Subject: Field emission microscope for our materials laboratories

Hello,

We equip materials laboratories and want to offer a field emission scanning electron microscope: 80 a year, at no more than 190,000 dollars each. Users study fracture surfaces, coatings and chips. They want fine surface detail at 1 kV and element analysis at up to 25 kV, with a resolution of 2 nm at 15 kV.

Flat specimens up to 80 mm across must go in and out without letting air into the specimen chamber. Now and then one of 120 mm is loaded by hand. Under the beam we need 80 by 40 mm of travel, a full turn, and 50° of tilt for a 25 mm stub. The distance from lens to specimen runs from 5 mm, for the 1 kV surface work, to 25 mm. For analysis, our X-ray detector, which has a 14 mm probe tube, must look down at the specimen at 25° or more.

The rooms are ordinary. Floors shake at 10 Hz and above, there are mains fields, the backing pumps stand nearby, and some sites have earthquakes. The microscope, with a seated operator's desk and two screens, must fit a bay 2.6 m wide, stay under 1.9 m high and weigh no more than 900 kg. People will lean on the table and covers with 150 N. Sites offer 208 V three-phase at 60 Hz (3 kW at most), air at 5 bar, dry nitrogen, and cooling water at 20 °C.

You build vacuum instruments in small batches, with your own machine tools and welders. There is no money for moulds or press tools.

Please tell us what you propose.

## Design

**Design decisions**

1. **The emitter sets the vacuum.** A heated field emitter tolerates a poorer vacuum, but its energy spread is about 0.7 eV against 0.3 eV for a cold one. Chromatic blur grows with spread over voltage, so at 1 kV the heated tip loses. We take a cold tungsten tip and accept its price: about 10⁻⁷ Pa, a 200 °C bake, and metal seals at the joints above the gun valve. Three rooms in line each have an ion pump. Fixed apertures with 1 mm holes close the lower two from below, and the gun, at the top, has a 2 mm hole in its floor. Each 1 mm hole passes only about 0.03 l/s (11.6 l/s per cm² × 0.0079 cm² × 0.36).

2. **The gun is protected without power.** A 25 mm air cylinder opens the gun valve with 189 N at 5 bar. That beats 120 N of spring and about 17 N of air on the bellows. If the air fails, the spring shuts the valve.

3. **The ion pumps stand on their own legs.** Hung from the column, three pumps of about 10 kg, 0.3 m out, would load it with 90 N m. They are bolted instead to an upright plate on two 28 mm posts, on the same floating base as the column. A 12 mm strut from the chamber roof braces them against people leaning on the hood.

4. **Lenses of iron, with small coils in air.** The poles and yokes are low-carbon steel C10C, annealed after turning. The objective's coil gives 2700 ampere-turns at 3 A. We estimate that 30 kV at 12 mm needs 2050. The scan and stigmator coils sit in air round 10 mm bronze liners; inside the vacuum, their varnish and wire would give off gas beside the beam. Water in a gallery above the objective carries its heat away.

5. **Float the column, not the cabinet.** Rubber feet that sag 10 mm give 5 Hz and still pass a third of a 10 Hz floor motion. Air isolators at 2 Hz pass 1/((10/2)² − 1), about 4%. Four isolators of 150 kg carry a 25 mm steel plate with everything that touches the beam, about 400 kg. The table rests on the fixed frame and clears the chamber by 5 mm, so elbows do not reach the picture. It is split, and its halves draw out sideways for access to the isolators. A bellows damper separates the turbo pump, and a cast weight on the floor quiets the backing lines.

6. **Two ways in.** Venting the chamber for each specimen would mean pumping about 25 litres. The airlock holds under one. Its slot is 106 × 30 mm, and a hand-pushed rod takes the holder to the stage. For large specimens the front door slides out 270 mm with the whole stage on it, so the specimen is mounted in the open. Air presses the shut door home with about 4.5 kN, so it needs no clamps.

7. **Height first, then tilt, then the slides.** If height came above the tilt, each change of working distance would lift the surface off the tilt axis. So the height carriage runs on the door and carries the tilt, and the two slides and the turntable ride on the tilt. A centred spot then stays under the beam as it tilts. Worms and screws hold their load without brakes. Slip clutches limit the height and tilt drives, and an insulated table gives an alarm when the specimen touches the lens.

8. **Detectors for both kinds of work.** One electron detector looks in from the chamber wall. A second sits above the objective, where a tube at +2 kV lifts electrons from short working distances. The X-ray probe enters at 30° and withdraws 50 mm on a slide.

9. **The desk goes beside the cabinet.** The transfer rod reaches 650 mm from the column's centre line, and the desk starts at 500 mm. The rod therefore runs over the desk top and under the picture monitor.

10. **Price decides the chamber and the pumps.** A stainless chamber would need no plating, but costs more to buy and cut and does nothing against mains fields. We hollow a mild steel block and nickel-plate it. The ion pumps are our own: sawn box tube, milled anodes and ferrite magnets.

**Making, at 80 a year without moulds or press tools**

- Frame: 50 mm box tube, sawn, drilled, welded and powder-coated.
- Cabinet panels, hood and duct covers: 1.5 mm sheet, laser-cut and bent.
- Chamber: milled on five axes. Its 283 mm deep room has 26 mm corner radii, for a stout cutter.
- Column sections from the detector block to the middle chamber: turned, then drilled and milled mainly in one five-axis set-up. Each centres on the 100 mm spigot, 3 mm high, of the one below.
- Magnetic shields: nickel alloy, spun, rolled or folded, then annealed.
- Stage: milled aluminium and stainless plates, turned worms and screws, hobbed wheels.
- Brazed insulators: alumina, pressed, machined before firing, then metallised for brazing.
- Line weight: sand-cast iron with 1° of draft.
- Knob panel: printed in PA12, since a mould is ruled out.

**Bought**

Cathode cartridge, 30 kV supply, turbo pump, vacuum valves (except the gun valve and the airlock's gate), gauges, isolators, air cylinders, motors, rails, bearings, photomultipliers, X-ray head, computer, monitors and arms.

**Assembly**

1. Weld the frame; fit the equipment tray, isolators, floating plate and table.
2. Bolt on the chamber and hang the pump stack under it.
3. Stack the objective, detector block, second condenser, valve block, first condenser, middle chamber and gun.
4. Fit the gun valve and electron detectors.
5. Build the stage on its door and slide it onto the rods.
6. Add the airlock, X-ray slide and ion pumps, then the shroud and apertures.
7. Wire; close the hood and panels; set the floor brackets, pump lines and desk.
8. Leak-test, bake and align.

**Check against the brief**

The model does not yet have the changes named below: its lens tip is still unbevelled, its cold plate is not cut back, its door rods are still 12 mm thick, its pump stand's brace is not stiffened, and it lacks the hold-downs for the frame and the stops for the floating 400 kg.

- 1 to 25 kV: met by the 0.5 to 30 kV supply. Focusing 25 kV at distances well under 12 mm is to be tested.
- 2 nm at 15 kV, and fine surface detail at 1 kV: to be tested.
- 80 mm specimens through the lock: met; the slot is 106 mm wide.
- 120 mm specimens: met. With 40 mm of travel the edge is 100 mm from the beam, and the rear wall is at 120 mm.
- Travel 80 × 40 mm: met, 100 × 50 mm between stops. Full turn: met, the table's 60-tooth worm wheel has no end stops.
- Tilt 50°: met for a centred stub from about 7 mm of working distance, with 60° at 12 mm. Missed at 5 mm, where the tilted surface would strike the 10 mm wide lens tip (5 × tan 50° = 6 mm). The tip's edge must be bevelled at 50° to a 7 mm face (3.5 × tan 50° = 4.2 mm); whether the 0.5 mm of iron then left round the mouth of its bore still focuses 25 kV has to be worked out.
- Working distance 5 to 25 mm: met, 2.5 to 30 mm.
- X-ray view of 25°: met from 7.5 mm upward, with 30° at 12 mm. Missed at 5 mm, where it falls to 23°; that distance is meant for 1 kV work. For analysis there too, the probe can be drawn back 30 mm on its slide (33 mm up over 67 mm gives 26°), where it catches about 40% as many X-rays, but the cold plate over the specimen must be cut back out of its view. The 14 mm probe tube fits: it passes a 14.1 mm bore with an O-ring.
- Floor shaking, pump shaking and mains fields: to be tested.
- Earthquakes: to be tested. Four floor brackets stand 4 mm off the cabinet. They stop it sliding but not tipping, so before release they must also hold the frame down, and the frame needs stops that catch the floating 400 kg, with bolts, stops and anchors worked out for the site.
- Bay of 2.6 m: met, 2.28 m from the left floor bracket's shoe to the desk's end, and 2.54 m with the line weight's hose ends behind the cabinet.
- Seated desk with two screens: met, with 703 mm of height under the top and 836 mm between the pedestals.
- Height 1.9 m: met; the cables arch to about 1.73 m.
- Mass 900 kg: met by estimate, 725 kg.
- Supply 3 kW: met, 2.5 kW at 208 V. Air is used at 5 bar, and nitrogen and water have lines of their own.
- Leaning with 150 N: with the table's own weight, about 250 N in all, the table's bearer sees 75 MPa (45 N m on 600 mm³) against mild steel's yield of 235 MPa, met. On the hood, the pumps should move about 0.7 mm of the 5 mm they have; to be tested.
- Price: not costed. The plated steel chamber and our own ion pumps serve it. Parts and shop hours must be added up before release, against 190,000 dollars and against 80 a year, which isn't shown yet either.

Weak spots:

- The braced pump stand should ring near 18 Hz, inside the floor's range. How far that blurs the picture has to be calculated, and the brace stiffened to suit.
- With the door fully out, about 20 kg hangs on two 12 mm rods. They sag about 7.5 mm (100 N × 355³/3EI each) at 210 MPa, and the sag falls to 0.1 mm as the door closes. Leaning with 150 N on the end of the open door's side cover also twists the door, and brings one rod to about 610 MPa (210 from the weight, 175 from the lean and 225 from the twist), 16% under the 725 MPa at which their steel yields. Thicker rods, with shoes and chamber seats to match, and set lower to clear the door's flange, must be worked out before release: 16 mm would cut the sag to about 2.4 mm (7.5 × (12/16)⁴).
- At 1 kV the upper detector should catch only about a fifth of the electrons at 12 mm, and over half at 5 mm. You want 1 kV surface work at 5 mm, so we accept this.

design.py (build123d, millimetres) builds the pieces and their assembly, and ends with product, the parts list, where each made piece names the folder of its shop programs. Its other words: bodies: what moves as one, the first standing still; joins: how the copies of a body hold; joints: a tree, each at 0 in the pose drawn; after: joints that move first; stops: copies that meet at the end of a range; loops: pins that close a linkage; couples: gears, screws, belts and cables; followers: pushed along until they touch; springs: their two ends; cables: drawn only; order: each copy with the way it comes from, and how far; show: about six seconds of the product at work; along: threaded on before the wire is fixed; in_place: wound, tied or threaded where it sits; yearly: how many are made in a year; spec: the ratings, loads, sizes and flows of such a product; drives: what moves each axis; tools: tool points with their payload; harnesses: wires and cables with their ends, holds and runs, cut to length. Part 1 of 14:

FILE: design.py
"""Cold field emission scanning electron microscope: column unit, display desk and pump line weight."""
from functools import cache
from math import acos, atan2, copysign, cos, degrees, hypot, pi, radians, sin, tan
from typing import NamedTuple

from build123d import *


UP, DOWN, LEFT, RIGHT, FRONT, BACK = (0, 0, 1), (0, 0, -1), (-1, 0, 0), (1, 0, 0), (0, -1, 0), (0, 1, 0)
CUT, HERE, SIDES = Mode.SUBTRACT, Location(), (-1, 1)


class Screws:
    """A set of like screws. A seat lies under the head, z out of the work; grip is the clear length, sunk the counterbore's depth.
    All screws of one size are copies of one piece, numbered on from set to set."""

    def __init__(self, kind, d, length, grip, seats, sunk=0):
        self.kind, self.d, self.length, self.grip, self.seats, self.sunk = kind, d, length, grip, seats, sunk
        like = SEATS.setdefault((kind, d, length), [])
        self.copies = [f"{screw_name(kind, d, length)}-{len(like) + k + 1}" for k in range(len(seats))]
        like += seats


def screw_name(kind, d, length):
    return f"{SCREW_NAMES[kind]}{d}x{length}"


class Studs(NamedTuple):
    """The threaded ends of like parts that are screwed home by hand. A seat lies on the face, z out of the work."""
    d: float
    length: float
    seats: list


class Seal(NamedTuple):
    """O-rings in face grooves. A seat lies on the sealing face, z out of the grooved piece; bore is a diameter or (length, width, radius)."""
    bore: float | tuple
    cord: float
    seats: list
    stretched: bool = False  # a ring that lies open grips its groove's inner wall

    @property
    def size(self):
        less = SEAL_STRETCH * self.cord * self.stretched
        if not isinstance(self.bore, tuple):
            return round(self.bore - less), self.cord
        length, width, r = self.bore
        return (length - less, width - less, r - less / 2), self.cord

    @property
    def places(self):
        return [at * Pos(0, 0, -GROOVE_DEPTH * self.cord / 2) for at in self.seats]


def facing(origin, way, x_dir=None):
    """A place at origin whose z points that way."""
    return Location(Plane(origin, x_dir or (BACK if abs(way[0]) == 1 else RIGHT), way))


def radial(azimuth, r, z, rise=0):
    """A port on the column: z points away from the beam, rising by that angle, and x upward."""
    return BEAM * Rot(0, 0, azimuth) * Pos(r, 0, z) * Rot(0, -rise, 0) * facing((0, 0, 0), RIGHT, UP)


def out(at, z):
    return at * Pos(0, 0, z)


def turned_over(at, z=0):
    return at * Pos(0, 0, z) * Rot(180, 0, 0)


def circle_of(at, d, count, start=0):
    return [at * Rot(0, 0, start + k * 360 / count) * Pos(d / 2, 0, 0) for k in range(count)]


def corners_of(at, length, width):
    return [at * Pos(i * length / 2, j * width / 2, 0) for i in SIDES for j in SIDES]


def pair_of(at, dx=0, dy=0):
    return [at * Pos(i * dx / 2, i * dy / 2, 0) for i in SIDES]


def behind(seats, depth):
    return [turned_over(at, -depth) for at in seats]


# ---- Sizes: standard parts
CAP, BUTTON, GRUB, TAPPING, PLUNGER = "ISO4762", "ISO7380", "ISO4026", "TAPPING", "plunger"
VENTED = "vented"  # a cap screw in the vacuum, drilled through so that no air stays under it
SCREW_NAMES = {CAP: "Cap screw M", VENTED: "Vented screw M", BUTTON: "Button screw M", GRUB: "Set screw M", TAPPING: "Tapping screw ", PLUNGER: "Ball plunger M"}
SEATS = {}  # of all screws, by kind, diameter and length
PITCH = {2: 0.4, 2.5: 0.45, 3: 0.5, 4: 0.7, 5: 0.8, 6: 1, 8: 1.25, 10: 1.5, 12: 1.75, 16: 2, 4.2: 1.4, 4.8: 1.6}
CLEARANCE = {2: 2.4, 2.5: 2.9, 3: 3.4, 4: 4.5, 5: 5.5, 6: 6.6, 8: 9, 10: 11, 12: 13.5, 4.2: 4.5, 4.8: 5.5}
CAP_HEAD = {2: 3.8, 2.5: 4.5, 3: 5.5, 4: 7, 5: 8.5, 6: 10, 8: 13, 10: 16, 12: 18}
COUNTERBORE = {2: 4.3, 2.5: 5, 3: 6, 4: 8, 5: 10, 6: 11, 8: 15, 10: 18, 12: 20, 4.8: 11}
GROOVE_DEPTH, GROOVE_WIDTH, SEAL_STRETCH = 0.75, 1.3, 0.2  # of an O-ring's cord: 25% squeeze
RING_STRETCH, GROOVE_ANGLE, GROOVE_ENTRY_D = 1.03, 76, 7  # of a ring that lies open; flank of a dovetail groove, and the hole that its cutter enters by
PRESS, NUT_PRESS, PLAY = 0.02, 0.05, 0.05  # interference of a small press fit and of a large one or one in aluminium, clearance of a running fit
SHEET_T, BEND_R, FLUTE_D, DOWEL_D, DOWEL_L = 1.5, 1.5, 8, 4, 12
CLINCH, CLINCH_SHANK = {3: (4.2, 6.3, 1.5), 5: (6.4, 8.7, 2)}, 0.9  # nuts for sheet, by thread: hole, body, height
RIVET_NUT_D, RIVET_NUT_L = 7, 11  # M5, for tube walls
BEARINGS = {626: (6, 19, 6), 684: (4, 9, 4), 686: (6, 13, 5), 6805: (25, 37, 7)}  # bore, outside, width
BEARING_PRESS = 0.01  # one ring of each bearing is pressed against its shoulder, the other slides on
BEARING_SEATS = {size: outside - BEARING_PRESS for size, (_, outside, _) in BEARINGS.items()}
PUSH_FIT, PRESSED_JOURNAL_D = 0.01, 6 + BEARING_PRESS / 2  # off a journal that is pushed through its bearing by hand; one that its bearing is pressed on, k5
CF = {16: (34, 7.5, 27, 6, 21.4, 18.3, 16), 40: (70, 12.7, 58.7, 6, 48.3, 41.9, 37), 100: (152, 20, 130.3, 16, 120.6, 115.3, 101.8)}  # outside, thick, circle, bolts, wall, tip, gasket bore
KNIFE_TIP, KNIFE_FLOOR, KNIFE_ANGLE, GASKET_T = 0.65, 1.2, 20, 2
ISO_D, ISO_T, ISO_CIRCLE, ISO_BOLTS, ISO_BORE, ISO_WEB = 165, 12, 145, 8, 102, 3.9  # ISO-F100
MOTORS = {8: (20, 38, 16, 2, 15, 4, 10), 17: (42, 46, 31, 3, 22, 5, 18)}  # NEMA frame: side, length, screw square, screw, pilot, shaft, shaft length
GUIDES = {9: (9, 6.5, 20, 40, 10, 15, 16), 12: (12, 8, 27, 45, 13, 20, 20)}  # rail width, height; block width, length, top; screws across, along
BLOCK_THREADS = {9: 3, 12: 3.5}  # depth of a block's M3 holes; the screws stay 0.5 off the floor


# ---- Sizes: the beam. BEAM is the point where it meets the specimen; chamber, stage and column are measured from there.
BEAM_Y, SPECIMEN_Z = -88, 880
BEAM = Pos(0, BEAM_Y, SPECIMEN_Z)


# ---- Sizes: cabinet
CABINET_W, CABINET_D, PANEL_BOTTOM, PANEL_TOP, PANEL_RETURN = 840, 900, 30, 683, 21
TABLE_UNDER, TABLE_T, TABLE_NOSE, BEVEL_RUN, BEVEL_DROP = 685, 45, 10, 55, 32
TABLE_Z = TABLE_UNDER + TABLE_T
# The top is in halves that draw out sideways and bare the isolators' screws and the lifting holes; the seam runs under the stage and the duct covers
TABLE_SEAM, TABLE_SEAM_GAP, BEARER_Y, BEARER_W, BEARER_T = 60, 0.5, 401, 25, 12
TUBE, TUBE_WALL, TOP_RAIL_H, TOP_RAIL_L, BEAM_H = 50, 3, 30, 840, 80  # frame tubes
POST_X, POST_Y, FRAME_Z = CABINET_W / 2 - SHEET_T - TUBE / 2, 350, 68
POST_Z, POST_TOP, SPAN = FRAME_Z + TUBE, TABLE_UNDER - TOP_RAIL_H, 2 * POST_X - TUBE
FOOT_Y, FOOT_PAD_T, FOOT_STUD = 290, 12, 95
PLATE_Z, PLATE_T, PLATE_W, PLATE_D = 645, 25, 660, 730  # floating plate
ISOLATOR_X, ISOLATOR_Y, ISOLATOR_H, ISOLATOR_BASE, SEAT_T = 280, 320, 80, 130, 10
SEAT_Z = PLATE_Z - ISOLATOR_H - SEAT_T
TRAY_T, TRAY_W, TRAY_D = 5, 730, 750  # it carries 40 kg between the cross rails
TRAY_Z = POST_Z + TRAY_T
LUG_ZS, LUG_L = (200, 600), CABINET_D / 2 - SHEET_T - POST_Y - TUBE / 2
LATCH_Y, LATCH_Z, PANEL_SCREW_Z = -122, 636, 619
STRIP_HALF, STRIP_Z, STRIP_DEPTH, SWITCH_Z = 318, 632, 10, 648
STRIP_Y = -CABINET_D / 2 + STRIP_DEPTH
BRACKET_LEG, BRACKET_H, BRACKET_T, BRACKET_GAP, SHOE_L, SHOE_W = 110, 170, 6, 4, 120, 62
GROMMET_XY, CABLE_HOLES, DOOR_LEAD_X = (-288, -128), [(-303, -55), (205, -378)], -48
DUCT_HALF, DUCT_FRONT, DUCT_SEAM, DUCT_BACK, DUCT_H = 250, 125, 329, 440, 108
STAND_X, STAND_D = 78, 28  # the ion pumps' posts rise through the seam of the duct covers
HOSE_D, HOSE_BORE, HOSE_GRIP, HOSE_Z, HOSE_XS = 32, 19, 1, 285, (0, 70)  # pump lines
WEIGHT_L, WEIGHT_W, WEIGHT_H, PIPE_Z, PIPE_PITCH, PIPE_OUT, PIPE_IN = 240, 195, 160, 100, 80, 110, 60
CAST_DRAFT, CORE_PRINT, HAND_HOLD = 1, 70, 25
WEIGHT_HOLLOW = (140, 110, 118)

TABLE_AT, PLATE_AT, TRAY_AT = Pos(0, 0, TABLE_UNDER), Pos(0, 0, PLATE_Z), Pos(0, 0, POST_Z)
POSTS = [Pos(i * POST_X, j * POST_Y, POST_Z) * Rot(0, 0, 90 + 90 * j) for i in SIDES for j in SIDES]
BASE_RAILS = pair_of(Pos(0, 0, FRAME_Z + TUBE / 2), dx=2 * POST_X)
CROSS_RAILS = pair_of(Pos(0, 0, FRAME_Z + TUBE / 2), dy=2 * POST_Y)
TOP_RAILS = pair_of(Pos(0, 0, POST_TOP + TOP_RAIL_H / 2), dx=2 * POST_X)
TABLE_BEARERS = pair_of(Pos(0, 0, TABLE_UNDER - BEARER_T / 2), dy=2 * BEARER_Y)
ISOLATOR_BEAMS = pair_of(Pos(0, 0, SEAT_Z - BEAM_H / 2), dy=2 * POST_Y)
ISOLATOR_SEATS = corners_of(Pos(0, 0, SEAT_Z), 2 * ISOLATOR_X, 2 * ISOLATOR_Y)
ISOLATORS = [out(at, SEAT_T) for at in ISOLATOR_SEATS]
FEET = corners_of(HERE, 2 * POST_X, 2 * FOOT_Y)
FOOT_PADS = [out(at, FRAME_Z - FOOT_PAD_T) for at in FEET]
FRONT_PANEL_AT, REAR_PANEL_AT = Pos(0, -CABINET_D / 2, 0), Pos(0, CABINET_D / 2, 0) * Rot(0, 0, 180)
SIDE_PANELS = [Rot(0, 0, a) * Pos(-CABINET_W / 2, 0, 0) for a in (0, 180)]
LATCHES = [at * facing((0, LATCH_Y, LATCH_Z), LEFT) for at in SIDE_PANELS]
PANEL_LUGS = [facing((i * POST_X, j * (POST_Y + TUBE / 2), z), (0, -j, 0)) for j in SIDES for i in SIDES for z in LUG_ZS]
STRIP_AT = Pos(0, STRIP_Y, SWITCH_Z)
STOP_BUTTON_AT = STRIP_AT * facing((-285, 0, 8), FRONT)
VACUUM_METER_AT = STRIP_AT * facing((-140, 0, 0), FRONT)
STRIP_SWITCHES = [STRIP_AT * facing((x, 0, 0), FRONT, UP) for x in (-10, 150, 225, 255)]
STRIP_LAMPS = [STRIP_AT * facing((x, 0, 0), FRONT) for x in (-215, -195, -80, -60, 40, 60, 80, 100)]
BRACKET_X, BRACKET_Y = CABINET_W / 2 + BRACKET_GAP + BRACKET_T, CABINET_D / 2 + BRACKET_GAP + BRACKET_T
BRACKETS = [Pos(i * BRACKET_X, j * BRACKET_Y, 0) * Rot(0, 0, 90 * k) for k, (i, j) in enumerate([(-1, -1), (1, -1), (1, 1), (-1, 1)])]
SHOE_LEGS = [(0, 0), (0, 1), (1, 1), (2, 1), (3, 0)]  # bracket, and which of its legs has a shoe
SHOES = [BRACKETS[k] * (Pos(-SHOE_W / 2, SHOE_L / 2, 0) * Rot(0, 0, 90) if leg else Pos(SHOE_L / 2, -SHOE_W / 2, 0)) for k, leg in SHOE_LEGS]
ANCHORS = [at * Pos(22, 0, 0) for at in SHOES]
FRONT_DUCT_AT, REAR_DUCT_AT = Pos(0, (DUCT_FRONT + DUCT_SEAM) / 2, TABLE_Z), Pos(0, (DUCT_SEAM + DUCT_BACK) / 2, TABLE_Z)
DUCT_PILLARS = [Pos(i * (DUCT_HALF - 25), y, TABLE_Z) for y in (DUCT_FRONT + 20, DUCT_SEAM - 20, DUCT_SEAM + 20, DUCT_BACK - 20) for i in SIDES]
EARTH_PLATE_AT = facing((-392, CABINET_D / 2, TABLE_Z), BACK, LEFT)
WEIGHT_AT = Pos(-323, 928, 0)
LINE_PIPES = [WEIGHT_AT * facing((-WEIGHT_L / 2 - PIPE_OUT, j * PIPE_PITCH / 2, PIPE_Z), LEFT) for j in SIDES]

# Bought units on the tray: place, then length, width and height without their feet
UNITS = {"HV tank": (Pos(-245, 90, TRAY_Z), 200, 270, 300), "Ion pump supply": (Pos(-245, -160, TRAY_Z), 200, 130, 220),
         "Turbo controller": (Pos(255, -150, TRAY_Z), 180, 110, 130), "Power supply": (Pos(255, 0, TRAY_Z), 180, 110, 70),
         "Detector supply": (Pos(-245, -287, TRAY_Z), 200, 50, 110),
         "Pilot valves": (Pos(-50, -265, TRAY_Z), 160, 60, 70), "Roughing valve": (Pos(HOSE_XS[1], 220, TRAY_Z), 70, 70, 230)}
UNIT_FOOT, UNIT_FOOT_T = 14, 2
ROUGHING_INLET_AT = UNITS["Roughing valve"][0] * facing((60, 0, 200), RIGHT)
BOARD_T, BOARD_HOLE, BOARD_MARGIN, SPACER_H = 1.6, 3.2, 5, 10
BOARDS = {"Stage driver board": (Pos(135, -275, TRAY_Z + SPACER_H), 160, 100, SIDES),  # place, length, width, rows of screws
          "Evacuation board": (Pos(10, 75, TRAY_Z + SPACER_H), 200, 120, (-1, 0, 1)),
          "Lens board": (facing((600, 230, 163), RIGHT), 200, 140, (-1, 0, 1))}  # upright in the left pedestal
LENS_BOARD_AT, SINK_W, SINK_LOW, SINK_HIGH, SINK_BASE, SINK_LAND, PAD_T = BOARDS["Lens board"][0], 200, -130, 70, 8, (31, 62), 0.5
FIN_T, FIN_H, FIN_PITCH = 3, 32, 14
D_SUB_XY, D_SUB_STUDS = (-34, -39), 47.1  # D-sub 25 on the stage driver
DIN_RAIL_AT, DIN_RAIL_L, RAIL_UNIT_HALF, SHOULDER_DROP = Pos(235, 200, TRAY_Z), 250, 42, 18
RAIL_UNITS = {"Main breaker": (-81, 54, 70), "Control supply": (-41, 23, 70), "Main contactor": (-5, 45, 80),  # place on the rail, width, height
              "Terminal block": (51, 62, 60), "Bake relay": (96, 23, 80)}
MAINS_GLAND_AT, MAINS_CORD_D = facing((150, CABINET_D / 2, 160), BACK), 11.5
FAN_SIDE, FAN_T, FAN_SQUARE, FAN_HUB = 92, 25, 82.5, 36  # it draws air in through the tray
FAN_AT = facing((237, CABINET_D / 2 - SHEET_T, 420), FRONT)
SWITCH_T, SWITCH_HOLES, BUTTON_REACH, PLUNGER_REACH = 10.3, (22.2, 10.3), 11, TUBE / 2  # V3 switches, pressed along their own y
PANEL_SWITCHES = [Pos(s * POST_X, -72, POST_Z) * Rot(0, 0, -90 * s) for s in SIDES]

TRAY_SCREWS = Screws(BUTTON, 5, 16, TRAY_T, corners_of(out(TRAY_AT, TRAY_T), 600, 2 * POST_Y))
UNIT_SCREWS = Screws(CAP, 4, 6, UNIT_FOOT_T, [s for at, length, width, _ in UNITS.values() for s in corners_of(out(at, UNIT_FOOT_T), length - 20, width + UNIT_FOOT)])
BOARD_SPACERS = [at * Pos(i * (length / 2 - BOARD_MARGIN), j * (width / 2 - BOARD_MARGIN), -SPACER_H)
                 for at, length, width, rows in BOARDS.values() for i in (-1, 0, 1) for j in rows]
SPACER_STUDS = Studs(3, 5, BOARD_SPACERS)
BOARD_SCREWS = Screws(BUTTON, 3, 6, BOARD_T, [out(at, SPACER_H + BOARD_T) for at in BOARD_SPACERS])
SINK_SCREWS = Screws(CAP, 4, 10, 3, pair_of(LENS_BOARD_AT * facing((0, SINK_LOW - 3, -SPACER_H - SINK_BASE / 2), FRONT), dx=12 * FIN_PITCH))
DIN_SCREWS = Screws(CAP, 4, 6, 1, pair_of(out(DIN_RAIL_AT, 1), dx=DIN_RAIL_L - 16))
ISOLATOR_SCREWS = Screws(CAP, 6, 16, 8, [s for at in ISOLATORS for s in pair_of(out(at, 8), 104, 104)])
PLATE_SCREWS = Screws(CAP, 10, 40, 14, [out(at, ISOLATOR_H + 14) for at in ISOLATORS], PLATE_T - 14)
LUG_SCREWS = Screws(CAP, 6, 16, TUBE_WALL, [out(at, TUBE_WALL) for at in PANEL_LUGS], TUBE - TUBE_WALL)
SIDE_SCREWS = Screws(BUTTON, 5, 16, SHEET_T, [at * facing((0, j * POST_Y, PANEL_SCREW_Z), LEFT) for at in SIDE_PANELS for j in SIDES])
TABLE_SCREWS = Screws(TAPPING, 4.8, 32, TUBE_WALL, corners_of(facing((0, 0, TABLE_UNDER - TUBE_WALL), DOWN), 2 * POST_X, 500), TOP_RAIL_H - TUBE_WALL)
PILLAR_SCREWS = Screws(CAP, 4, 55, TABLE_T, [turned_over(at, -TABLE_T) for at in DUCT_PILLARS])
DUCT_SCREWS = Screws(BUTTON, 4, 8, SHEET_T, [out(at, DUCT_H) for at in DUCT_PILLARS])
EARTH_PLATE_SCREWS = Screws(TAPPING, 4.2, 16, 3, pair_of(EARTH_PLATE_AT * Pos(0, -22, 3), dx=28))
FAN_SCREWS = Screws(BUTTON, 4, 8, SHEET_T, corners_of(turned_over(FAN_AT, -SHEET_T), FAN_SQUARE, FAN_SQUARE))
EARTH_SCREWS = Screws(CAP, 6, 16, 3, [turned_over(EARTH_PLATE_AT * Pos(0, 24, 0))])
BOND_SCREWS = Screws(CAP, 4, 6, 1, [Pos(100, 300, TRAY_Z + 1), Pos(60, 300, TRAY_Z + 1), Pos(20, 300, TRAY_Z + 1), Pos(0, 300, PLATE_Z + PLATE_T + 1)])  # on earth lugs
EARTH_NUT_AT = turned_over(EARTH_SCREWS.seats[0], -EARTH_SCREWS.grip)


# ---- Sizes: specimen chamber, from BEAM
CHAMBER_HALF, CHAMBER_FRONT, CHAMBER_BACK, CHAMBER_TOP, CEILING, FLOOR_T = 185, -157, 150, 128, 98, 25
FLOOR_Z = PLATE_Z + PLATE_T - SPECIMEN_Z
CHAMBER_BOTTOM = FLOOR_Z + FLOOR_T
FRONT_HALF, SHOULDER_Y = 148, -80
# The X-ray detector's nose stands at that azimuth, and its slanted window faces the specimen; its tube runs out along the heading, past the spare port
XRAY_AZIMUTH, XRAY_HEADING, XRAY_RISE, XRAY_ROLL, XRAY_WALL = 137, 164, 30, 10, 170  # take-off angle 30 degrees at a working distance of 12
XRAY_DISTANCE, PROBE_L = 50, 193
SPARE_RISE, BOSS_SEAT, BOSS_FACE, SPARE_BOSS = 35, 195, 215, 88
CHAMBER_PLAN = [(-FRONT_HALF, CHAMBER_FRONT, 8), (FRONT_HALF, CHAMBER_FRONT, 8), (CHAMBER_HALF, SHOULDER_Y, 8), (CHAMBER_HALF, -SHOULDER_Y, 8),
                (125, CHAMBER_BACK, 8), (-(XRAY_WALL - CHAMBER_BACK / 2) / cos(pi / 6), CHAMBER_BACK, 8),
                (-CHAMBER_HALF, 2 * (XRAY_WALL - CHAMBER_HALF * cos(pi / 6)), 8), (-CHAMBER_HALF, SHOULDER_Y, 8)]
ROOM_PLAN = [(-122, -125, 26), (125, -125, 26), (145, -70, 26), (145, 70, 26), (105, 120, 26), (-86, 120, 26), (-135, 35, 26), (-135, -70, 26)]
LENS_SEAT_D = 140
SPOOL_L, GATE_VALVE_H, DAMPER_H, TURBO_H = 90, 70, 90, 170  # pump stack
FLOOR_AT = out(BEAM, FLOOR_Z)
SPOOL_AT = out(FLOOR_AT, -SPOOL_L)
MAIN_VALVE_AT = out(SPOOL_AT, -ISO_WEB - GATE_VALVE_H)
DAMPER_AT = out(MAIN_VALVE_AT, -ISO_WEB - DAMPER_H)
TURBO_AT = out(DAMPER_AT, -ISO_WEB)
PUMP_RINGS = [out(at, -ISO_WEB) for at in (SPOOL_AT, MAIN_VALVE_AT, DAMPER_AT)]
SPARE_AT = out(radial(180, 0, 0, SPARE_RISE), BOSS_FACE)
XRAY_WINDOW_AT = out(radial(XRAY_AZIMUTH, 0, 0, XRAY_RISE), XRAY_DISTANCE)
XRAY_AT = Pos(XRAY_WINDOW_AT.position - BEAM.position) * out(radial(XRAY_HEADING, 0, 0, XRAY_RISE), PROBE_L) * Rot(0, 0, XRAY_ROLL)
CAMERA_AT = BEAM * facing((-(FRONT_HALF + CHAMBER_HALF) / 2, (CHAMBER_FRONT + SHOULDER_Y) / 2, 32), (CHAMBER_FRONT - SHOULDER_Y, FRONT_HALF - CHAMBER_HALF, 0), UP)
LOWER_DETECTOR_AT = radial(180, CHAMBER_HALF, 24) * Pos(0, -12, 0)
STUB_L, STUB_OUT, TRAP_REACH = 36, 30, 100  # KF25 ports; a clamp's screw lies toward their own y
GAUGE_AT, VENT_AT = (BEAM * facing((80, CHAMBER_BACK + STUB_OUT, z), BACK, x_dir) for z, x_dir in ((70, LEFT), (0, RIGHT)))
TRAP_AT = out(BEAM * facing((155, 115, 80), (7, 6, 0), UP), STUB_OUT)
ROUGHING_PORT_AT = SPOOL_AT * facing((110, 0, 32), RIGHT, FRONT)
KF_STUBS = [GAUGE_AT, VENT_AT, TRAP_AT]
KF_JOINTS = [*KF_STUBS, ROUGHING_PORT_AT, ROUGHING_INLET_AT, *[at * Rot(0, 0, -90 * s) for s, at in zip(SIDES, LINE_PIPES)]]
# The cold plate forks round the pole, over the specimen; it is open where the tilted stage rises, and toward the X-ray detector
COLD_T, COLD_Z, COLD_R, COLD_EDGE, COLD_FORK, COLD_ARM_W, COLD_KNEE, COLD_ARM_Y, COLD_NOTCH_R, COLD_NOTCH_W = 3, 16, 45, 9, 24, 22, 74, 80, 20, 20
COLD_SCREW_PITCH, FINGER_FLAT = 8, 20
LOCK_AT, LOCK_STROKE, LOCK_GAP = radial(90, CHAMBER_BACK, -30), 10, 9  # the plunger meets the stage before its stroke ends

CHAMBER_BOLTS = Screws(CAP, 10, 40, PLATE_T, corners_of(turned_over(FLOOR_AT, -PLATE_T), 200, 160))
FLOOR_SCREWS = Screws(CAP, 8, 25, 13, [turned_over(FLOOR_AT * Pos(x, y, FLOOR_T - 13)) for x, y in
                                       [(-120, -145), (0, -145), (120, -145), (170, -60), (170, 60), (100, 140), (-80, 140), (-165, 10), (-165, -70)]], FLOOR_T - 13)
SPOOL_SCREWS = Screws(CAP, 8, 25, ISO_T + ISO_WEB, circle_of(out(SPOOL_AT, ISO_T), ISO_CIRCLE, ISO_BOLTS, 22.5))
DAMPER_SCREWS = Screws(CAP, 8, 25, ISO_T + ISO_WEB, circle_of(turned_over(DAMPER_AT, DAMPER_H - ISO_T), ISO_CIRCLE, ISO_BOLTS, 22.5))
TURBO_SCREWS = Screws(CAP, 8, 25, ISO_T + ISO_WEB, circle_of(out(DAMPER_AT, ISO_T), ISO_CIRCLE, ISO_BOLTS, 22.5))
SPARE_SCREWS = Screws(CAP, 4, 10, 2, circle_of(out(SPARE_AT, -2), 62, 4, 45), 5)
CAMERA_SCREWS = Screws(CAP, 4, 10, 4, circle_of(out(CAMERA_AT, 4), 64, 4, 45), 4)
CHAMBER_EARTH_SCREWS = Screws(CAP, 4, 6, 0.1, [BEAM * facing((-CHAMBER_HALF, -57, -131), LEFT)])
COLD_PLATE_SCREWS = Screws(VENTED, 3, 8, COLD_T, [TRAP_AT * facing((-COLD_T, 0, 6 + z - TRAP_REACH), LEFT) for z in (0, COLD_SCREW_PITCH)])
FLOOR_SEAL_LAND, FLOOR_CORD = 5, 4
SPARE_SEAL = Seal(44, 2, [out(SPARE_AT, -4)])
CAMERA_SEAL = Seal(44, 2, [turned_over(CAMERA_AT)])


# ---- Sizes: column
WORKING_DISTANCE, LENS_FLANGE_D, LENS_TOP = 12, 216, 146
DETECTOR_BLOCK_Z, LENS_BODY_Z, VALVE_BLOCK_Z, CONDENSER_Z, MIDDLE_Z, GUN_Z, GUN_TOP = 154, 204, 300, 368, 420, 520, 659
DETECTOR_BLOCK_D, LENS_BODY_D, SECTION_D, GUN_TUBE_D, GUN_BORE = 180, 166, 140, 108, 100
SPIGOT_D, SPIGOT_H, RELIEF, LOWER_CIRCLE, UPPER_CIRCLE, BEAM_BORE = 100, 3, 0.2, 146, 124, 8
POLE_T, POLE_GAP, CORE_D, COIL_D, COIL_H = 8, 4, 32, 88, 28  # both condenser lenses
# The objective focuses 30 kV at the working distance with 2050 of its 2700 ampere-turns: 1.4 T in the pole, 1.55 T in the yoke
POLE_TIP_D, POLE_BORE, POLE_NOSE_D, POLE_CORE_D, POLE_FOOT, YOKE_MOUTH_D, YOKE_MOUTH_Z = 10, 6, 44, 76, 140, 28, 22
GAP_RING_Z, GAP_RING_D, GAP_RING_H, OBJECTIVE_ROOM_D, OBJECTIVE_ROOM_Z, OBJECTIVE_COIL_H, OBJECTIVE_LEAD_Z = 52, 68, 10, 120, 88, 51, 135
FORMER_D, LINER_D, LINER_FLANGE_D, LINER_FLANGE_T, LINER_FOOT = 30, 10, 54, 4, 4  # the coils lie in air, round liners that hold the vacuum
SCAN_Z, SCAN_TOP, SCAN_TIERS, SCAN_COIL = 76, DETECTOR_BLOCK_Z + SPIGOT_H - LINER_FLANGE_T, (98, 138), (24, 12)
STIGMATOR_Z, STIGMATOR_TOP, STIGMATOR_TIERS, STIGMATOR_COIL_D = 272, VALVE_BLOCK_Z + SPIGOT_H - LINER_FLANGE_T, (278.5, 288), 8
COIL_SEAT_R, SMALL_COIL_T, LEAD_AZIMUTH, LEAD_HOLE = 7.5, 5, 85, 6.5
SCAN_LEAD_HOLE, SCAN_LEAD_MOUTH, SCAN_LEAD_Z, SCAN_LEAD_RISE = 4.5, 5, 147.2, 2.5  # it slants, and leaves 3 of iron under the liner flange's seat
# The tiers are in series and opposed; the lower has more turns, so that the beam rocks about the objective's tip
SCAN_TURNS = 136
LOWER_SCAN_TURNS = round(SCAN_TURNS * (SCAN_TIERS[1] - WORKING_DISTANCE) / (SCAN_TIERS[0] - WORKING_DISTANCE))
# Two pairs of coils under the gun, between the section's bolts, steer the beam by 5 mrad at 30 kV onto the column's axis
ALIGNER_Z, ALIGNER_SEAT_R, ALIGNER_AZIMUTHS, ALIGNER_COIL_D, ALIGNER_COIL_T = 506, 11, (32, 332, 152, 212), 12, 8
KEY_HOLE_AZIMUTHS, KEY_HOLE_ZS = (214, 34), (222, 296)
FILTER_BORE, FILTER_SEAT_R, FILTER_COIL_D, FILTER_WELL_D, FILTER_CORE_D, FILTER_CORE_L = 30, 17, 16, 20, 8, 30  # the filter's coils lie in air, behind 2 of stainless steel
# A tube at +2 kV lines the pole and the liner, and lifts the secondary electrons from the lens field to the filter
LIFT_D, LIFT_BORE, LIFT_Z, LIFT_TOP, LIFT_WAY_D, LIFT_SEAT_D, LIFT_SPACER_L, LIFT_LAND, LIFT_VENT_Z = 7, 6.2, 18, 166, 8.8, 9, 10, 3, 115
GALLERY_R, GALLERY_W, GALLERY_H, GALLERY_LID, WATER_AZIMUTHS, WATER_RISE = 60, 10, 10, (134, 106, 2), (118, 98), 20
WATER_SEAT, WATER_WASHER = 7, (14, 10.2, 1)  # spot face, and copper sealing ring
INSULATOR_Z, INSULATOR_D, INSULATOR_BORE, TIP_Z, GUN_FLOOR = 594, 44, 28, 570, 535
INSULATOR_SLEEVE_D, SLEEVE_SEAT, SLEEVE_FREE, SLEEVE_LAP = INSULATOR_D + 2, 4, 4, 5
CAP_D, CAP_RIM, CAP_H, CAP_SPIGOT, PIN_DISC_D, PIN_DISC_T, PIN_D, PIN_PITCH, PIN_L, PIN_LOW = 36, 2, 10, 8, 24, 4, 1.5, 6, 18, -3.5  # under the insulator
# The cathode is a cartridge: its two sockets plug onto the pins, and two set screws hold its base in the cap
CATHODE_BASE_T, CATHODE_POST_L, CATHODE_SOCKET_D, CATHODE_SOCKET_L = 6, 4, 3, 6.5
# Insulator, cathode and first anode hang from a head on a bellows; from the air, four opposed screws shift it over the second anode, and three lock it
GUN_HEAD_D, GUN_HEAD_T, GUN_HEAD_CIRCLE, GUN_STEM_D, GUN_RIM_D, GUN_SHIFT = 98, 8, 85, 50, 114, 0.5
GUN_BELLOWS_D, GUN_BELLOWS_BORE, GUN_BELLOWS_Z, GUN_BELLOWS_L, GUN_HEAD_TOP = 70, 56, 3, 14, CF[100][1] + GUN_HEAD_T
HV_FLANGE_H, HV_PLUG_H = 25, 56
# The bake connector on the shroud's lid: heater plug with its locking bail, and beside it the thermocouple's jack
BAKE_PLUG, BAKE_JACK, BAKE_GLAND_X, BAKE_GLAND_H, BAKE_EAR, BAKE_EAR_T = (34, 22, 50), (14, 18, 48), 9, 4, 15.5, 2  # width, depth, height
HAIRPIN_WIRE, HAIRPIN_R, EMITTER_D, EMITTER_L = 0.13, 0.6, 0.13, 3
ANODE_D, CENTRING_PLAY, ANODE_PILOT_D, ANODE_PILOT_H = 46, 1, 40, 2
ORIFICE_D, ORIFICE_T, ORIFICE_HOLE = 12, 2, 1
CONDENSER_LINER_D, CONDENSER_LINER_WALL = 7.94, 0.5  # 5/16 inch tube
HEATER_Z, HEATER_H, HEATER_T, HEATER_GAP, HEATER_LUG = 562, 28, 3, 2, 14
OBJECTIVE_SHIELD_D, OBJECTIVE_SHIELD_TOP, COLUMN_SHIELD_D, COLUMN_SHIELD_TOP, SHIELD_WINDOW, LEAD_NOTCH = 226, 187.5, 188, 316, 68, (66, 56, 6)
PIPE_PLATE_AZIMUTHS, PIPE_PLATE_Z, PIPE_PLATE_TOP = (108, 131), 140, 182
BAND_Z, BAND_H, BAND_T = 287, 18, 2.5
SHROUD_D, SHROUD_Z, SHROUD_TOP, SHROUD_LID_T = 168, 318, 695, 7
SHROUD_BACK_Z, SHROUD_BACK_HALF, SHROUD_BACK_SLITS, SLIT_W = 356, 32, (393, 518), 8  # it shuts the shroud's slot: half its angle, and the heights at which leads pass
# A flow switch in the water's return and a thermostat on each lens, all in series, feed the lens currents' drivers
THERMOSTAT_D, THERMOSTAT_L, FLOW_SWITCH_D, FLOW_SWITCH_L, FLOW_SWITCH_GRIP, WATER_UNION_L = 12, 14, 18, 32, 8, 100
COLLET_GROOVE = (9.2, 4.5, 6.5)  # on a water stem, for a push-in collet: root, and its flanks from the stem's end
VALVE_AZIMUTH, BLANK_AZIMUTH, APERTURE_AZIMUTH = 140, 230, 320
NECK_D, NECK_BORE, NECK_SEAT, GUN_NECK_SEAT, PUMP_FLANGE_R, PUMP_PORT_ZS = 38, 35, 62, 47, 148, (336, 477, 615)
DETECTOR_PORT, DETECTOR_FLAT, UPPER_DETECTOR_Z, LENS_FLAT, MIDDLE_FLAT, PORT_FLAT = 26, 84, 179, 76, 64, 70
FEEDTHROUGH_SIDE, FEEDTHROUGH_T = 62, 22

DETECTOR_BLOCK_AT, LENS_BODY_AT, VALVE_BLOCK_AT = out(BEAM, DETECTOR_BLOCK_Z), out(BEAM, LENS_BODY_Z), out(BEAM, VALVE_BLOCK_Z)
CONDENSER_AT, MIDDLE_AT, GUN_AT, GUN_FLANGE_AT = out(BEAM, CONDENSER_Z), out(BEAM, MIDDLE_Z), out(BEAM, GUN_Z), out(BEAM, GUN_TOP)
POLE_PLATES = [out(at, SPIGOT_H) for at in (LENS_BODY_AT, CONDENSER_AT)]
CONDENSER_COILS = [out(at, POLE_T) for at in POLE_PLATES]
SCAN_FORMER_AT, STIGMATOR_AT = out(BEAM, SCAN_Z), out(BEAM, STIGMATOR_Z)
LIFT_SPACERS = [out(SCAN_FORMER_AT, -LINER_FOOT), turned_over(DETECTOR_BLOCK_AT, SPIGOT_H)]
LOWER_SCAN_COILS, SCAN_COILS = ([radial(90 * k, COIL_SEAT_R, z) for k in range(4)] for z in SCAN_TIERS)
STIGMATOR_COILS = [radial(90 * k + 45 * tier, COIL_SEAT_R, z) for tier, z in enumerate(STIGMATOR_TIERS) for k in range(4)]  # two quadrupoles
ALIGNER_COILS = [radial(a, ALIGNER_SEAT_R, ALIGNER_Z) for a in ALIGNER_AZIMUTHS]
LINER_FLANGES = [out(BEAM, z) for z in (SCAN_TOP, STIGMATOR_TOP)]
ORIFICES = [turned_over(VALVE_BLOCK_AT, SPIGOT_H + ORIFICE_T), turned_over(MIDDLE_AT, SPIGOT_H)]
FILTER_COILS = [radial(a, FILTER_SEAT_R, UPPER_DETECTOR_Z) for a in (90, 270)]
COIL_LEADS = {"objective": radial(90, OBJECTIVE_ROOM_D / 2 - 1, OBJECTIVE_LEAD_Z), "scan": radial(LEAD_AZIMUTH, FORMER_D / 2, SCAN_LEAD_Z, SCAN_LEAD_RISE),
              **{f"condenser {k}": radial(LEAD_AZIMUTH, COIL_D / 2, z + SPIGOT_H + POLE_T + COIL_H / 2) for k, z in enumerate((CONDENSER_Z, LENS_BODY_Z), 1)},
              "stigmator": radial(LEAD_AZIMUTH, FORMER_D / 2, STIGMATOR_TIERS[0])}
EMITTER_CAP_AT, ANODE_HEATER_AT, HEATER_FEEDTHROUGH_AT = out(BEAM, INSULATOR_Z), out(BEAM, GUN_FLOOR + 4), radial(90, GUN_TUBE_D / 2, GUN_FLOOR + 11)
EMITTER_PINS = pair_of(out(EMITTER_CAP_AT, PIN_LOW), dx=PIN_PITCH)
GUN_HEATERS = [out(BEAM, HEATER_Z) * Rot(0, 0, a) for a in (0, 180)]
SHROUD_AT, SHROUD_LID_AT, HV_PLUG_AT = out(BEAM, SHROUD_Z), out(BEAM, SHROUD_TOP - SHROUD_LID_T), out(GUN_FLANGE_AT, GUN_HEAD_TOP)
BAKE_PLUG_AT = out(BEAM, SHROUD_TOP) * Rot(0, 0, -45) * Pos(-36, 45, 0)
BAKE_JACK_AT = BAKE_PLUG_AT * Pos(-(BAKE_PLUG[0] + BAKE_JACK[0]) / 2 - 1, -5, 0)
BAKE_TAILS = [BEAM * Rot(0, 0, a) * Pos(r, 0, SHROUD_TOP) for a, r in ((90, 63), (102, 72))]  # their leads pass the lid here
PUMP_PORTS = [radial(90, PUMP_FLANGE_R, z) for z in PUMP_PORT_ZS]
FEEDTHROUGH_AT = radial(180, DETECTOR_FLAT, UPPER_DETECTOR_Z)
FILTER_COVER_AT = FEEDTHROUGH_AT * Pos(10, 0, FEEDTHROUGH_T) * Rot(0, 0, -90)
DETECTORS = [LOWER_DETECTOR_AT, radial(0, DETECTOR_FLAT, UPPER_DETECTOR_Z)]
BLANK_AT, BLANK_D, BLANK_T = radial(BLANK_AZIMUTH, LENS_FLAT, 254), 62, 15
DETECTOR_FLANGES = [LOWER_DETECTOR_AT, DETECTORS[1] * Rot(0, 0, 90)]
WATER_PIPES = [radial(a, 80, 162, WATER_RISE) for a in WATER_AZIMUTHS]
FLOW_SWITCH_AT = out(WATER_PIPES[1], WATER_UNION_L)
THERMOSTATS = Studs(4, 4, [radial(99, LENS_FLANGE_D / 2, 137), radial(97, LENS_BODY_D / 2, 240), radial(98, (SHROUD_D - 0.1) / 2 - SHEET_T, 377)])
SHIELD_PILLARS = circle_of(out(BEAM, LENS_TOP), 206, 4, 45)
PILLAR_H = OBJECTIVE_SHIELD_TOP - SHEET_T - LENS_TOP

OBJECTIVE_SCREWS = Screws(CAP, 6, 16, 7, circle_of(out(BEAM, CHAMBER_TOP + 7), 190, 6, 0), 11)
DETECTOR_BLOCK_SCREWS = Screws(CAP, 6, 35, 26, circle_of(out(BEAM, LENS_TOP + 26), LOWER_CIRCLE, 4, 65), LENS_BODY_Z - LENS_TOP - 26)
LENS_BODY_SCREWS = Screws(CAP, 6, 70, 61, circle_of(out(LENS_BODY_AT, 61), LOWER_CIRCLE, 4, 20), VALVE_BLOCK_Z - LENS_BODY_Z - 61)
VALVE_BLOCK_SCREWS = Screws(CAP, 6, 70, 61, circle_of(out(VALVE_BLOCK_AT, 61), UPPER_CIRCLE, 6, 55), CONDENSER_Z - VALVE_BLOCK_Z - 61)
CONDENSER_SCREWS = Screws(CAP, 6, 35, 26, circle_of(out(CONDENSER_AT, 26), UPPER_CIRCLE, 6, 10), MIDDLE_Z - CONDENSER_Z - 26)
MIDDLE_SCREWS = Screws(CAP, 6, 70, 61, circle_of(out(MIDDLE_AT, 61), UPPER_CIRCLE, 6, 55), GUN_Z - MIDDLE_Z - 61)
GUN_SCREWS = Screws(CAP, 6, 25, GUN_FLOOR - GUN_Z, circle_of(out(BEAM, GUN_FLOOR), UPPER_CIRCLE, 6, 10))
GUN_FLANGE_SCREWS = Screws(CAP, 8, 25, 12, circle_of(out(GUN_FLANGE_AT, 12), CF[100][2], CF[100][3], 11.25), CF[100][1] - 12)
GUN_HEAD_SCREWS = Screws(CAP, 4, 10, 3.6, circle_of(out(GUN_FLANGE_AT, CF[100][1] + 3.6), GUN_HEAD_CIRCLE, 3, 30), GUN_HEAD_T - 3.6)
GUN_SHIFT_SCREWS = Screws(GRUB, 4, 8, 0, [radial(45 + 90 * k, GUN_HEAD_D / 2 + 8, GUN_TOP + GUN_HEAD_TOP - GUN_HEAD_T / 2) for k in range(4)])
ANODE_SCREWS = Screws(VENTED, 3, 10, 4, circle_of(out(BEAM, GUN_FLOOR + 4), 84, 3))
HV_PLUG_SCREWS = Screws(CAP, 4, 16, 10, circle_of(out(HV_PLUG_AT, 10), 54, 4, 0), HV_FLANGE_H - 10)
CATHODE_SCREWS = Screws(GRUB, 3, 5, 0, [radial(a, PIN_DISC_D / 2 + 5, INSULATOR_Z - CAP_H + CATHODE_BASE_T / 2) for a in (0, 90)], 1)
BAKE_PLUG_SCREWS = Screws(BUTTON, 3, 6, BAKE_EAR_T, pair_of(out(BAKE_PLUG_AT, BAKE_EAR_T), dy=2 * BAKE_EAR))
CENTRING_SCREWS = Screws(GRUB, 3, 5, 0, [radial(45 + 90 * k, ANODE_D / 2, INSULATOR_Z - (CAP_RIM + CAP_H) / 2) for k in range(4)])
GUN_HEATER_SCREWS = Screws(CAP, 4, 10, HEATER_T + HEATER_GAP, [at * facing((GUN_TUBE_D / 2 + HEATER_LUG - 5, HEATER_GAP / 2 + HEATER_T, HEATER_H / 2), BACK) for at in GUN_HEATERS])
BLANK_SCREWS = Screws(CAP, 6, 25, BLANK_T, corners_of(out(BLANK_AT, BLANK_T), 34, 34))
JIG_SCREWS = Screws(CAP, 4, 6, 0.1, [radial(a, LENS_BODY_D / 2 - 6, z) for a in KEY_HOLE_AZIMUTHS for z in KEY_HOLE_ZS], 6)  # they blank the holes for the centring jig
FEEDTHROUGH_SCREWS = Screws(CAP, 6, 25, 18, corners_of(out(FEEDTHROUGH_AT, 18), 38, 47), FEEDTHROUGH_T - 18)
FILTER_COVER_SCREWS = Screws(BUTTON, 3, 6, 1, [FILTER_COVER_AT * facing((s * 17, -8, 8), (s, 0, 0)) for s in SIDES])
SHIELD_SCREWS = Screws(BUTTON, 3, 6, SHEET_T, [out(at, PILLAR_H + SHEET_T) for at in SHIELD_PILLARS])
SHROUD_SCREWS = Screws(BUTTON, 4, 8, 2, [radial(a, SHROUD_D / 2, z) for z in (401, SHROUD_TOP - SHROUD_LID_T / 2) for a in (225, 35)])
SHROUD_BACK_SCREWS = Screws(BUTTON, 4, 8, 2 * SHEET_T + 0.1, [radial(90 + 25 * s, SHROUD_D / 2 + SHEET_T, z) for z in (408, SHROUD_TOP - SHROUD_LID_T / 2) for s in SIDES])
PIPE_PLATE_SCREWS = Screws(BUTTON, 3, 6, SHEET_T, [radial(128, OBJECTIVE_SHIELD_D / 2 + SHEET_T, z) for z in (147, 161, 175)])
DETECTOR_SCREWS = Screws(CAP, 4, 16, 9, [s for at in DETECTORS for s in circle_of(out(at, 9), 52, 4, 45)], 11)
LENS_SEAL = Seal(150, 4, [out(BEAM, CHAMBER_TOP)])
SECTION_SEALS = Seal(60, 3, [out(at, SPIGOT_H) for at in (DETECTOR_BLOCK_AT, LENS_BODY_AT, VALVE_BLOCK_AT)])
METAL_SEALS = Seal(60, 2, [out(at, SPIGOT_H) for at in (CONDENSER_AT, MIDDLE_AT, GUN_AT)])  # the baked joints
PORT_SEALS = Seal(20, 2.5, [BLANK_AT, FEEDTHROUGH_AT])
GAP_SEALS = Seal(18, 2, [CONDENSER_COILS[0], turned_over(CONDENSER_COILS[0], POLE_GAP)])  # under the gun valve; the baked condenser has a welded liner
LINER_FLANGE_SEALS = Seal(34, 2.5, [turned_over(at) for at in LINER_FLANGES])
LINER_CORD = 2  # squeezed 20% between the liner and the iron
LINER_GLAND_D = LINER_D + 1.6 * LINER_CORD
LINER_SEALS = [out(at, -GROOVE_WIDTH * LINER_CORD / 2) for at in (SCAN_FORMER_AT, STIGMATOR_AT)]
DETECTOR_SEALS = Seal(34, 2.5, [turned_over(at) for at in DETECTORS])


# ---- Sizes: secondary electron detectors, from their flange faces
GUIDE_D, GUIDE_TIP, GUIDE_END, DETECTOR_TUBE_D, DETECTOR_TUBE_END, DETECTOR_CAP_Z, DETECTOR_END = 10, -58, 33, 56, 124, 112, 168

DETECTOR_CAP_DS, CAP_FLOOR = (80, 68), 5  # lower and upper detector
# The light guide passes an O-ring, and the air seats its head in the flange, over optical grease
GUIDE_HEAD_D, GUIDE_HEAD_Z, GUIDE_SEAL_Z, MULTIPLIER_D, MULTIPLIER_L, MULTIPLIER_LAND = 11, 28, 23, 28, 110, 60
MULTIPLIER_SPRING_D, MULTIPLIER_SPRING_WIRE, MULTIPLIER_SPRING_L = 22, 1.2, 22
KNEE_Z, KNEE_ANGLE, KNEE_RISE, KNEE_R, TUBE_SPIGOT = 44, 55, 12, 18, 40  # the upper detector turns upward
KNEE_AT = out(DETECTORS[1], KNEE_Z) * Rot(0, KNEE_ANGLE, 0)
DETECTOR_TUBES = [LOWER_DETECTOR_AT, out(KNEE_AT, KNEE_RISE) * Rot(0, 0, 90)]
PREAMPS = [at * facing((-DETECTOR_TUBE_D / 2, 0, 68), LEFT) for at in DETECTOR_TUBES]
TUBE_SCREWS = Screws(GRUB, 4, 8, 0, [at * facing((DETECTOR_TUBE_D / 2, 0, 26), RIGHT) for at in (*DETECTORS, DETECTOR_TUBES[1])], 1)
# A screw cap holds the scintillator on the guide's tip; it comes off through the collector's mouth
SLEEVE_D, SLEEVE_BORE, SLEEVE_MOUTH, SLEEVE_ROOM = 22, 19, 16, 17
RING_D, RING_THREAD, RING_PITCH, RING_NECK, RING_L, SCINTILLATOR_T = 14, 12, 0.5, 6, 9, 1
SLEEVE_GRIP, BUSH_D, BUSH_L = 6, 26, 8  # the collector stands in an insulating bush, at +300 V
SOCKET_PIN_L, SOCKET_NOSE_D = 24, 6.6  # a ceramic nose covers the 1 mm conductor and its joint with the lead
SOCKET_SEAT, SEAL_FLANGE_D = 2, 15  # depth of the socket's flat; the collar that holds the O-ring of a socket or sensor in a vacuum wall
HV_SOCKETS = [at * facing((-32, 0, 12), LEFT) for at in DETECTOR_FLANGES]
SOCKET_SEALS = Seal(8, 2, [turned_over(at, -SOCKET_SEAT) for at in HV_SOCKETS])
DETECTOR_CAP_SCREWS = [Screws(CAP, 4, 10, 4, [at * Rot(0, 0, a) * facing((DETECTOR_TUBE_D / 2 + 4, 0, DETECTOR_CAP_Z + 7), RIGHT) for a in (90, 180)], (d - DETECTOR_TUBE_D) / 2 - 4)
                       for at, d in zip(DETECTOR_TUBES, DETECTOR_CAP_DS)]
MULTIPLIER_PLUG_AT, PLUG_KNEE, PLUG_L = DETECTOR_TUBES[1] * Rot(0, 0, 45) * facing((DETECTOR_CAP_DS[1] / 2, 0, 148), RIGHT, DOWN), 12, 40
ANODE_LEAD_AT = DETECTOR_TUBES[1] * Rot(0, 0, 180) * facing((MULTIPLIER_D / 2, 0, 132), RIGHT)


# ---- Sizes: air cylinders: side, length, screw square, bore, rod, stroke
LOCK_ROD, GUN_VALVE_STROKE, GATE_STROKE = 10, 20, 42  # both valves seat before their cylinders' strokes end
CYLINDERS = {"gun valve": (40, 72, 28, 25, 12, 25), "gate": (40, 72, 28, 25, 8, 45), "lock": (40, 45, 28, 25, LOCK_ROD, LOCK_STROKE)}
AIR_PORTS = {name: [facing((side / 2, 0, z), RIGHT) for z in (14, length - 8)] for name, (side, length, *_) in CYLINDERS.items()}
LOCK_SCREWS = Screws(CAP, 4, 55, CYLINDERS["lock"][1], corners_of(out(LOCK_AT, CYLINDERS["lock"][1]), 28, 28))


# ---- Sizes: gun valve, from its CF40 face
GUN_VALVE_R, GUN_VALVE_Z, VALVE_MOUNT_L, VALVE_COVER_D, VALVE_BORE, STEM_D = 120, 326, 84, 80, 20, 8
BELLOWS_Z, BELLOWS_L, BELLOWS_D, BELLOWS_BORE, SEAT_BACK, SEAT_ANGLE = -46, 60, 19, 10, 16, 45
VALVE_SPRING_D, VALVE_SPRING_WIRE, VALVE_SPRING_L = 26, 2.2, 30  # 120 N open, 80 N shut: without air it shuts the valve
END_WASHER_D, END_WASHER_T, VALVE_STUD_D = 28.5, 3, 4
STEM_END = VALVE_MOUNT_L - VALVE_SPRING_L - END_WASHER_T
SPRING_ROOM_D, SPRING_ROOM_Z = END_WASHER_D + 1.5, STEM_END - GUN_VALVE_STROKE - 1
GUN_VALVE_AT = radial(VALVE_AZIMUTH, GUN_VALVE_R, GUN_VALVE_Z)
VALVE_CYLINDER_AT = out(GUN_VALVE_AT, VALVE_MOUNT_L)
VALVE_SPRING_AT = out(VALVE_CYLINDER_AT, -VALVE_SPRING_L)
VALVE_SEAT_AT = out(GUN_VALVE_AT, -GUN_VALVE_R)
SEAT_SEAL = Seal(10.4, 2, [VALVE_SEAT_AT * Rot(0, SEAT_ANGLE, 0)], stretched=True)
VALVE_END_Z, VALVE_END_T = VALVE_MOUNT_L + CYLINDERS["gun valve"][1], 10
VALVE_END_AT = out(GUN_VALVE_AT, VALVE_END_Z)
VALVE_MOUNT_SCREWS = Screws(CAP, 6, 25, 14, circle_of(out(GUN_VALVE_AT, 14), CF[40][2], CF[40][3], 30))
VALVE_CYLINDER_SCREWS = Screws(CAP, 4, 80, CYLINDERS["gun valve"][1] + 2.5, corners_of(out(VALVE_END_AT, 2.5), 28, 28), VALVE_END_T - 2.5)
VALVE_COVER_SCREWS = Screws(CAP, 4, 6, SHEET_T, [GUN_VALVE_AT * Rot(0, 0, a) * facing((VALVE_COVER_D / 2, 0, z), RIGHT)
                                                 for a in (74, 106, 254, 286) for z in (8, VALVE_END_Z + VALVE_END_T / 2)])


# ---- Sizes: aperture drives, from their flange faces: place, flat's radius, flange thickness, knob's seat, key screw
APERTURES = {"objective": (radial(APERTURE_AZIMUTH, LENS_FLAT, 263), LENS_FLAT, 13, 148, 132),
             "monitor": (radial(APERTURE_AZIMUTH, MIDDLE_FLAT, 446), MIDDLE_FLAT, 40, 81, 62)}
APERTURE_PITCH, APERTURE_RANGE, APERTURE_ROD, KNOB_L, KNOB_SKIRT, STRIP_W = 3, (-3, 6), 8, 36, 12, 5
APERTURE_KNOBS = [out(at, seat) for at, _, _, seat, _ in APERTURES.values()]
APERTURE_STRIPS = [out(at, -flat) for at, flat, *_ in APERTURES.values()]
APERTURE_ROD_SEAL = out(APERTURES["objective"][0], 5)
# The objective aperture's rod runs in a sleeve that swings on two upright pins; the trim knob's eccentric moves the opening 0.35 each way
TRIM_BLOCK_D, TRIM_BLOCK_Z, TRIM_BLOCK_END, TRIM_Z, TRIM_PIVOT_Z, TRIM_SLEEVE_D, TRIM_GAP = 48, 82, 121, 102, 9.5, 14, 0.5
TRIM_STEM_D, TRIM_PIN_D, TRIM_PIN_R, TRIM_THROW, TRIM_GROOVE_R = 8, 3, 4.5, 0.4, 20
TRIM_STEM_END = (TRIM_SLEEVE_D - TRIM_BLOCK_D) / 2
TRIM_KNOB_AT = APERTURES["objective"][0] * facing((-TRIM_BLOCK_D / 2, 0, TRIM_Z), LEFT)
TRIM_PIN_AT = TRIM_KNOB_AT * Pos(0, TRIM_THROW, TRIM_PIN_R - TRIM_BLOCK_D / 2)
TRIM_PIVOTS = [APERTURES["objective"][0] * facing((s * TRIM_PIN_R, 0, TRIM_PIVOT_Z), (s, 0, 0)) for s in SIDES]
OBJECTIVE_OPENINGS, MONITOR_OPENINGS = (0.1, 0.05, 0.05, 0.03), (0.8, 0.6, 0.4, 0.4)
# The monitor's drive is baked: a metal ring and a bellows seal it. Its strip stands on ceramic, and a wire takes the caught current to the amplifier
MONITOR_ROOM_D, MONITOR_ROOM_L, MONITOR_BELLOWS_D, MONITOR_BELLOWS_BORE, MONITOR_BELLOWS_L = 22, 36, 16, 9, 30
MONITOR_ROD_Z, MONITOR_HOLDER_Z, MONITOR_LINK_D, MONITOR_LINK_SEAT, BRAZE_GAP = -24, -30, 5, 8, 0.04
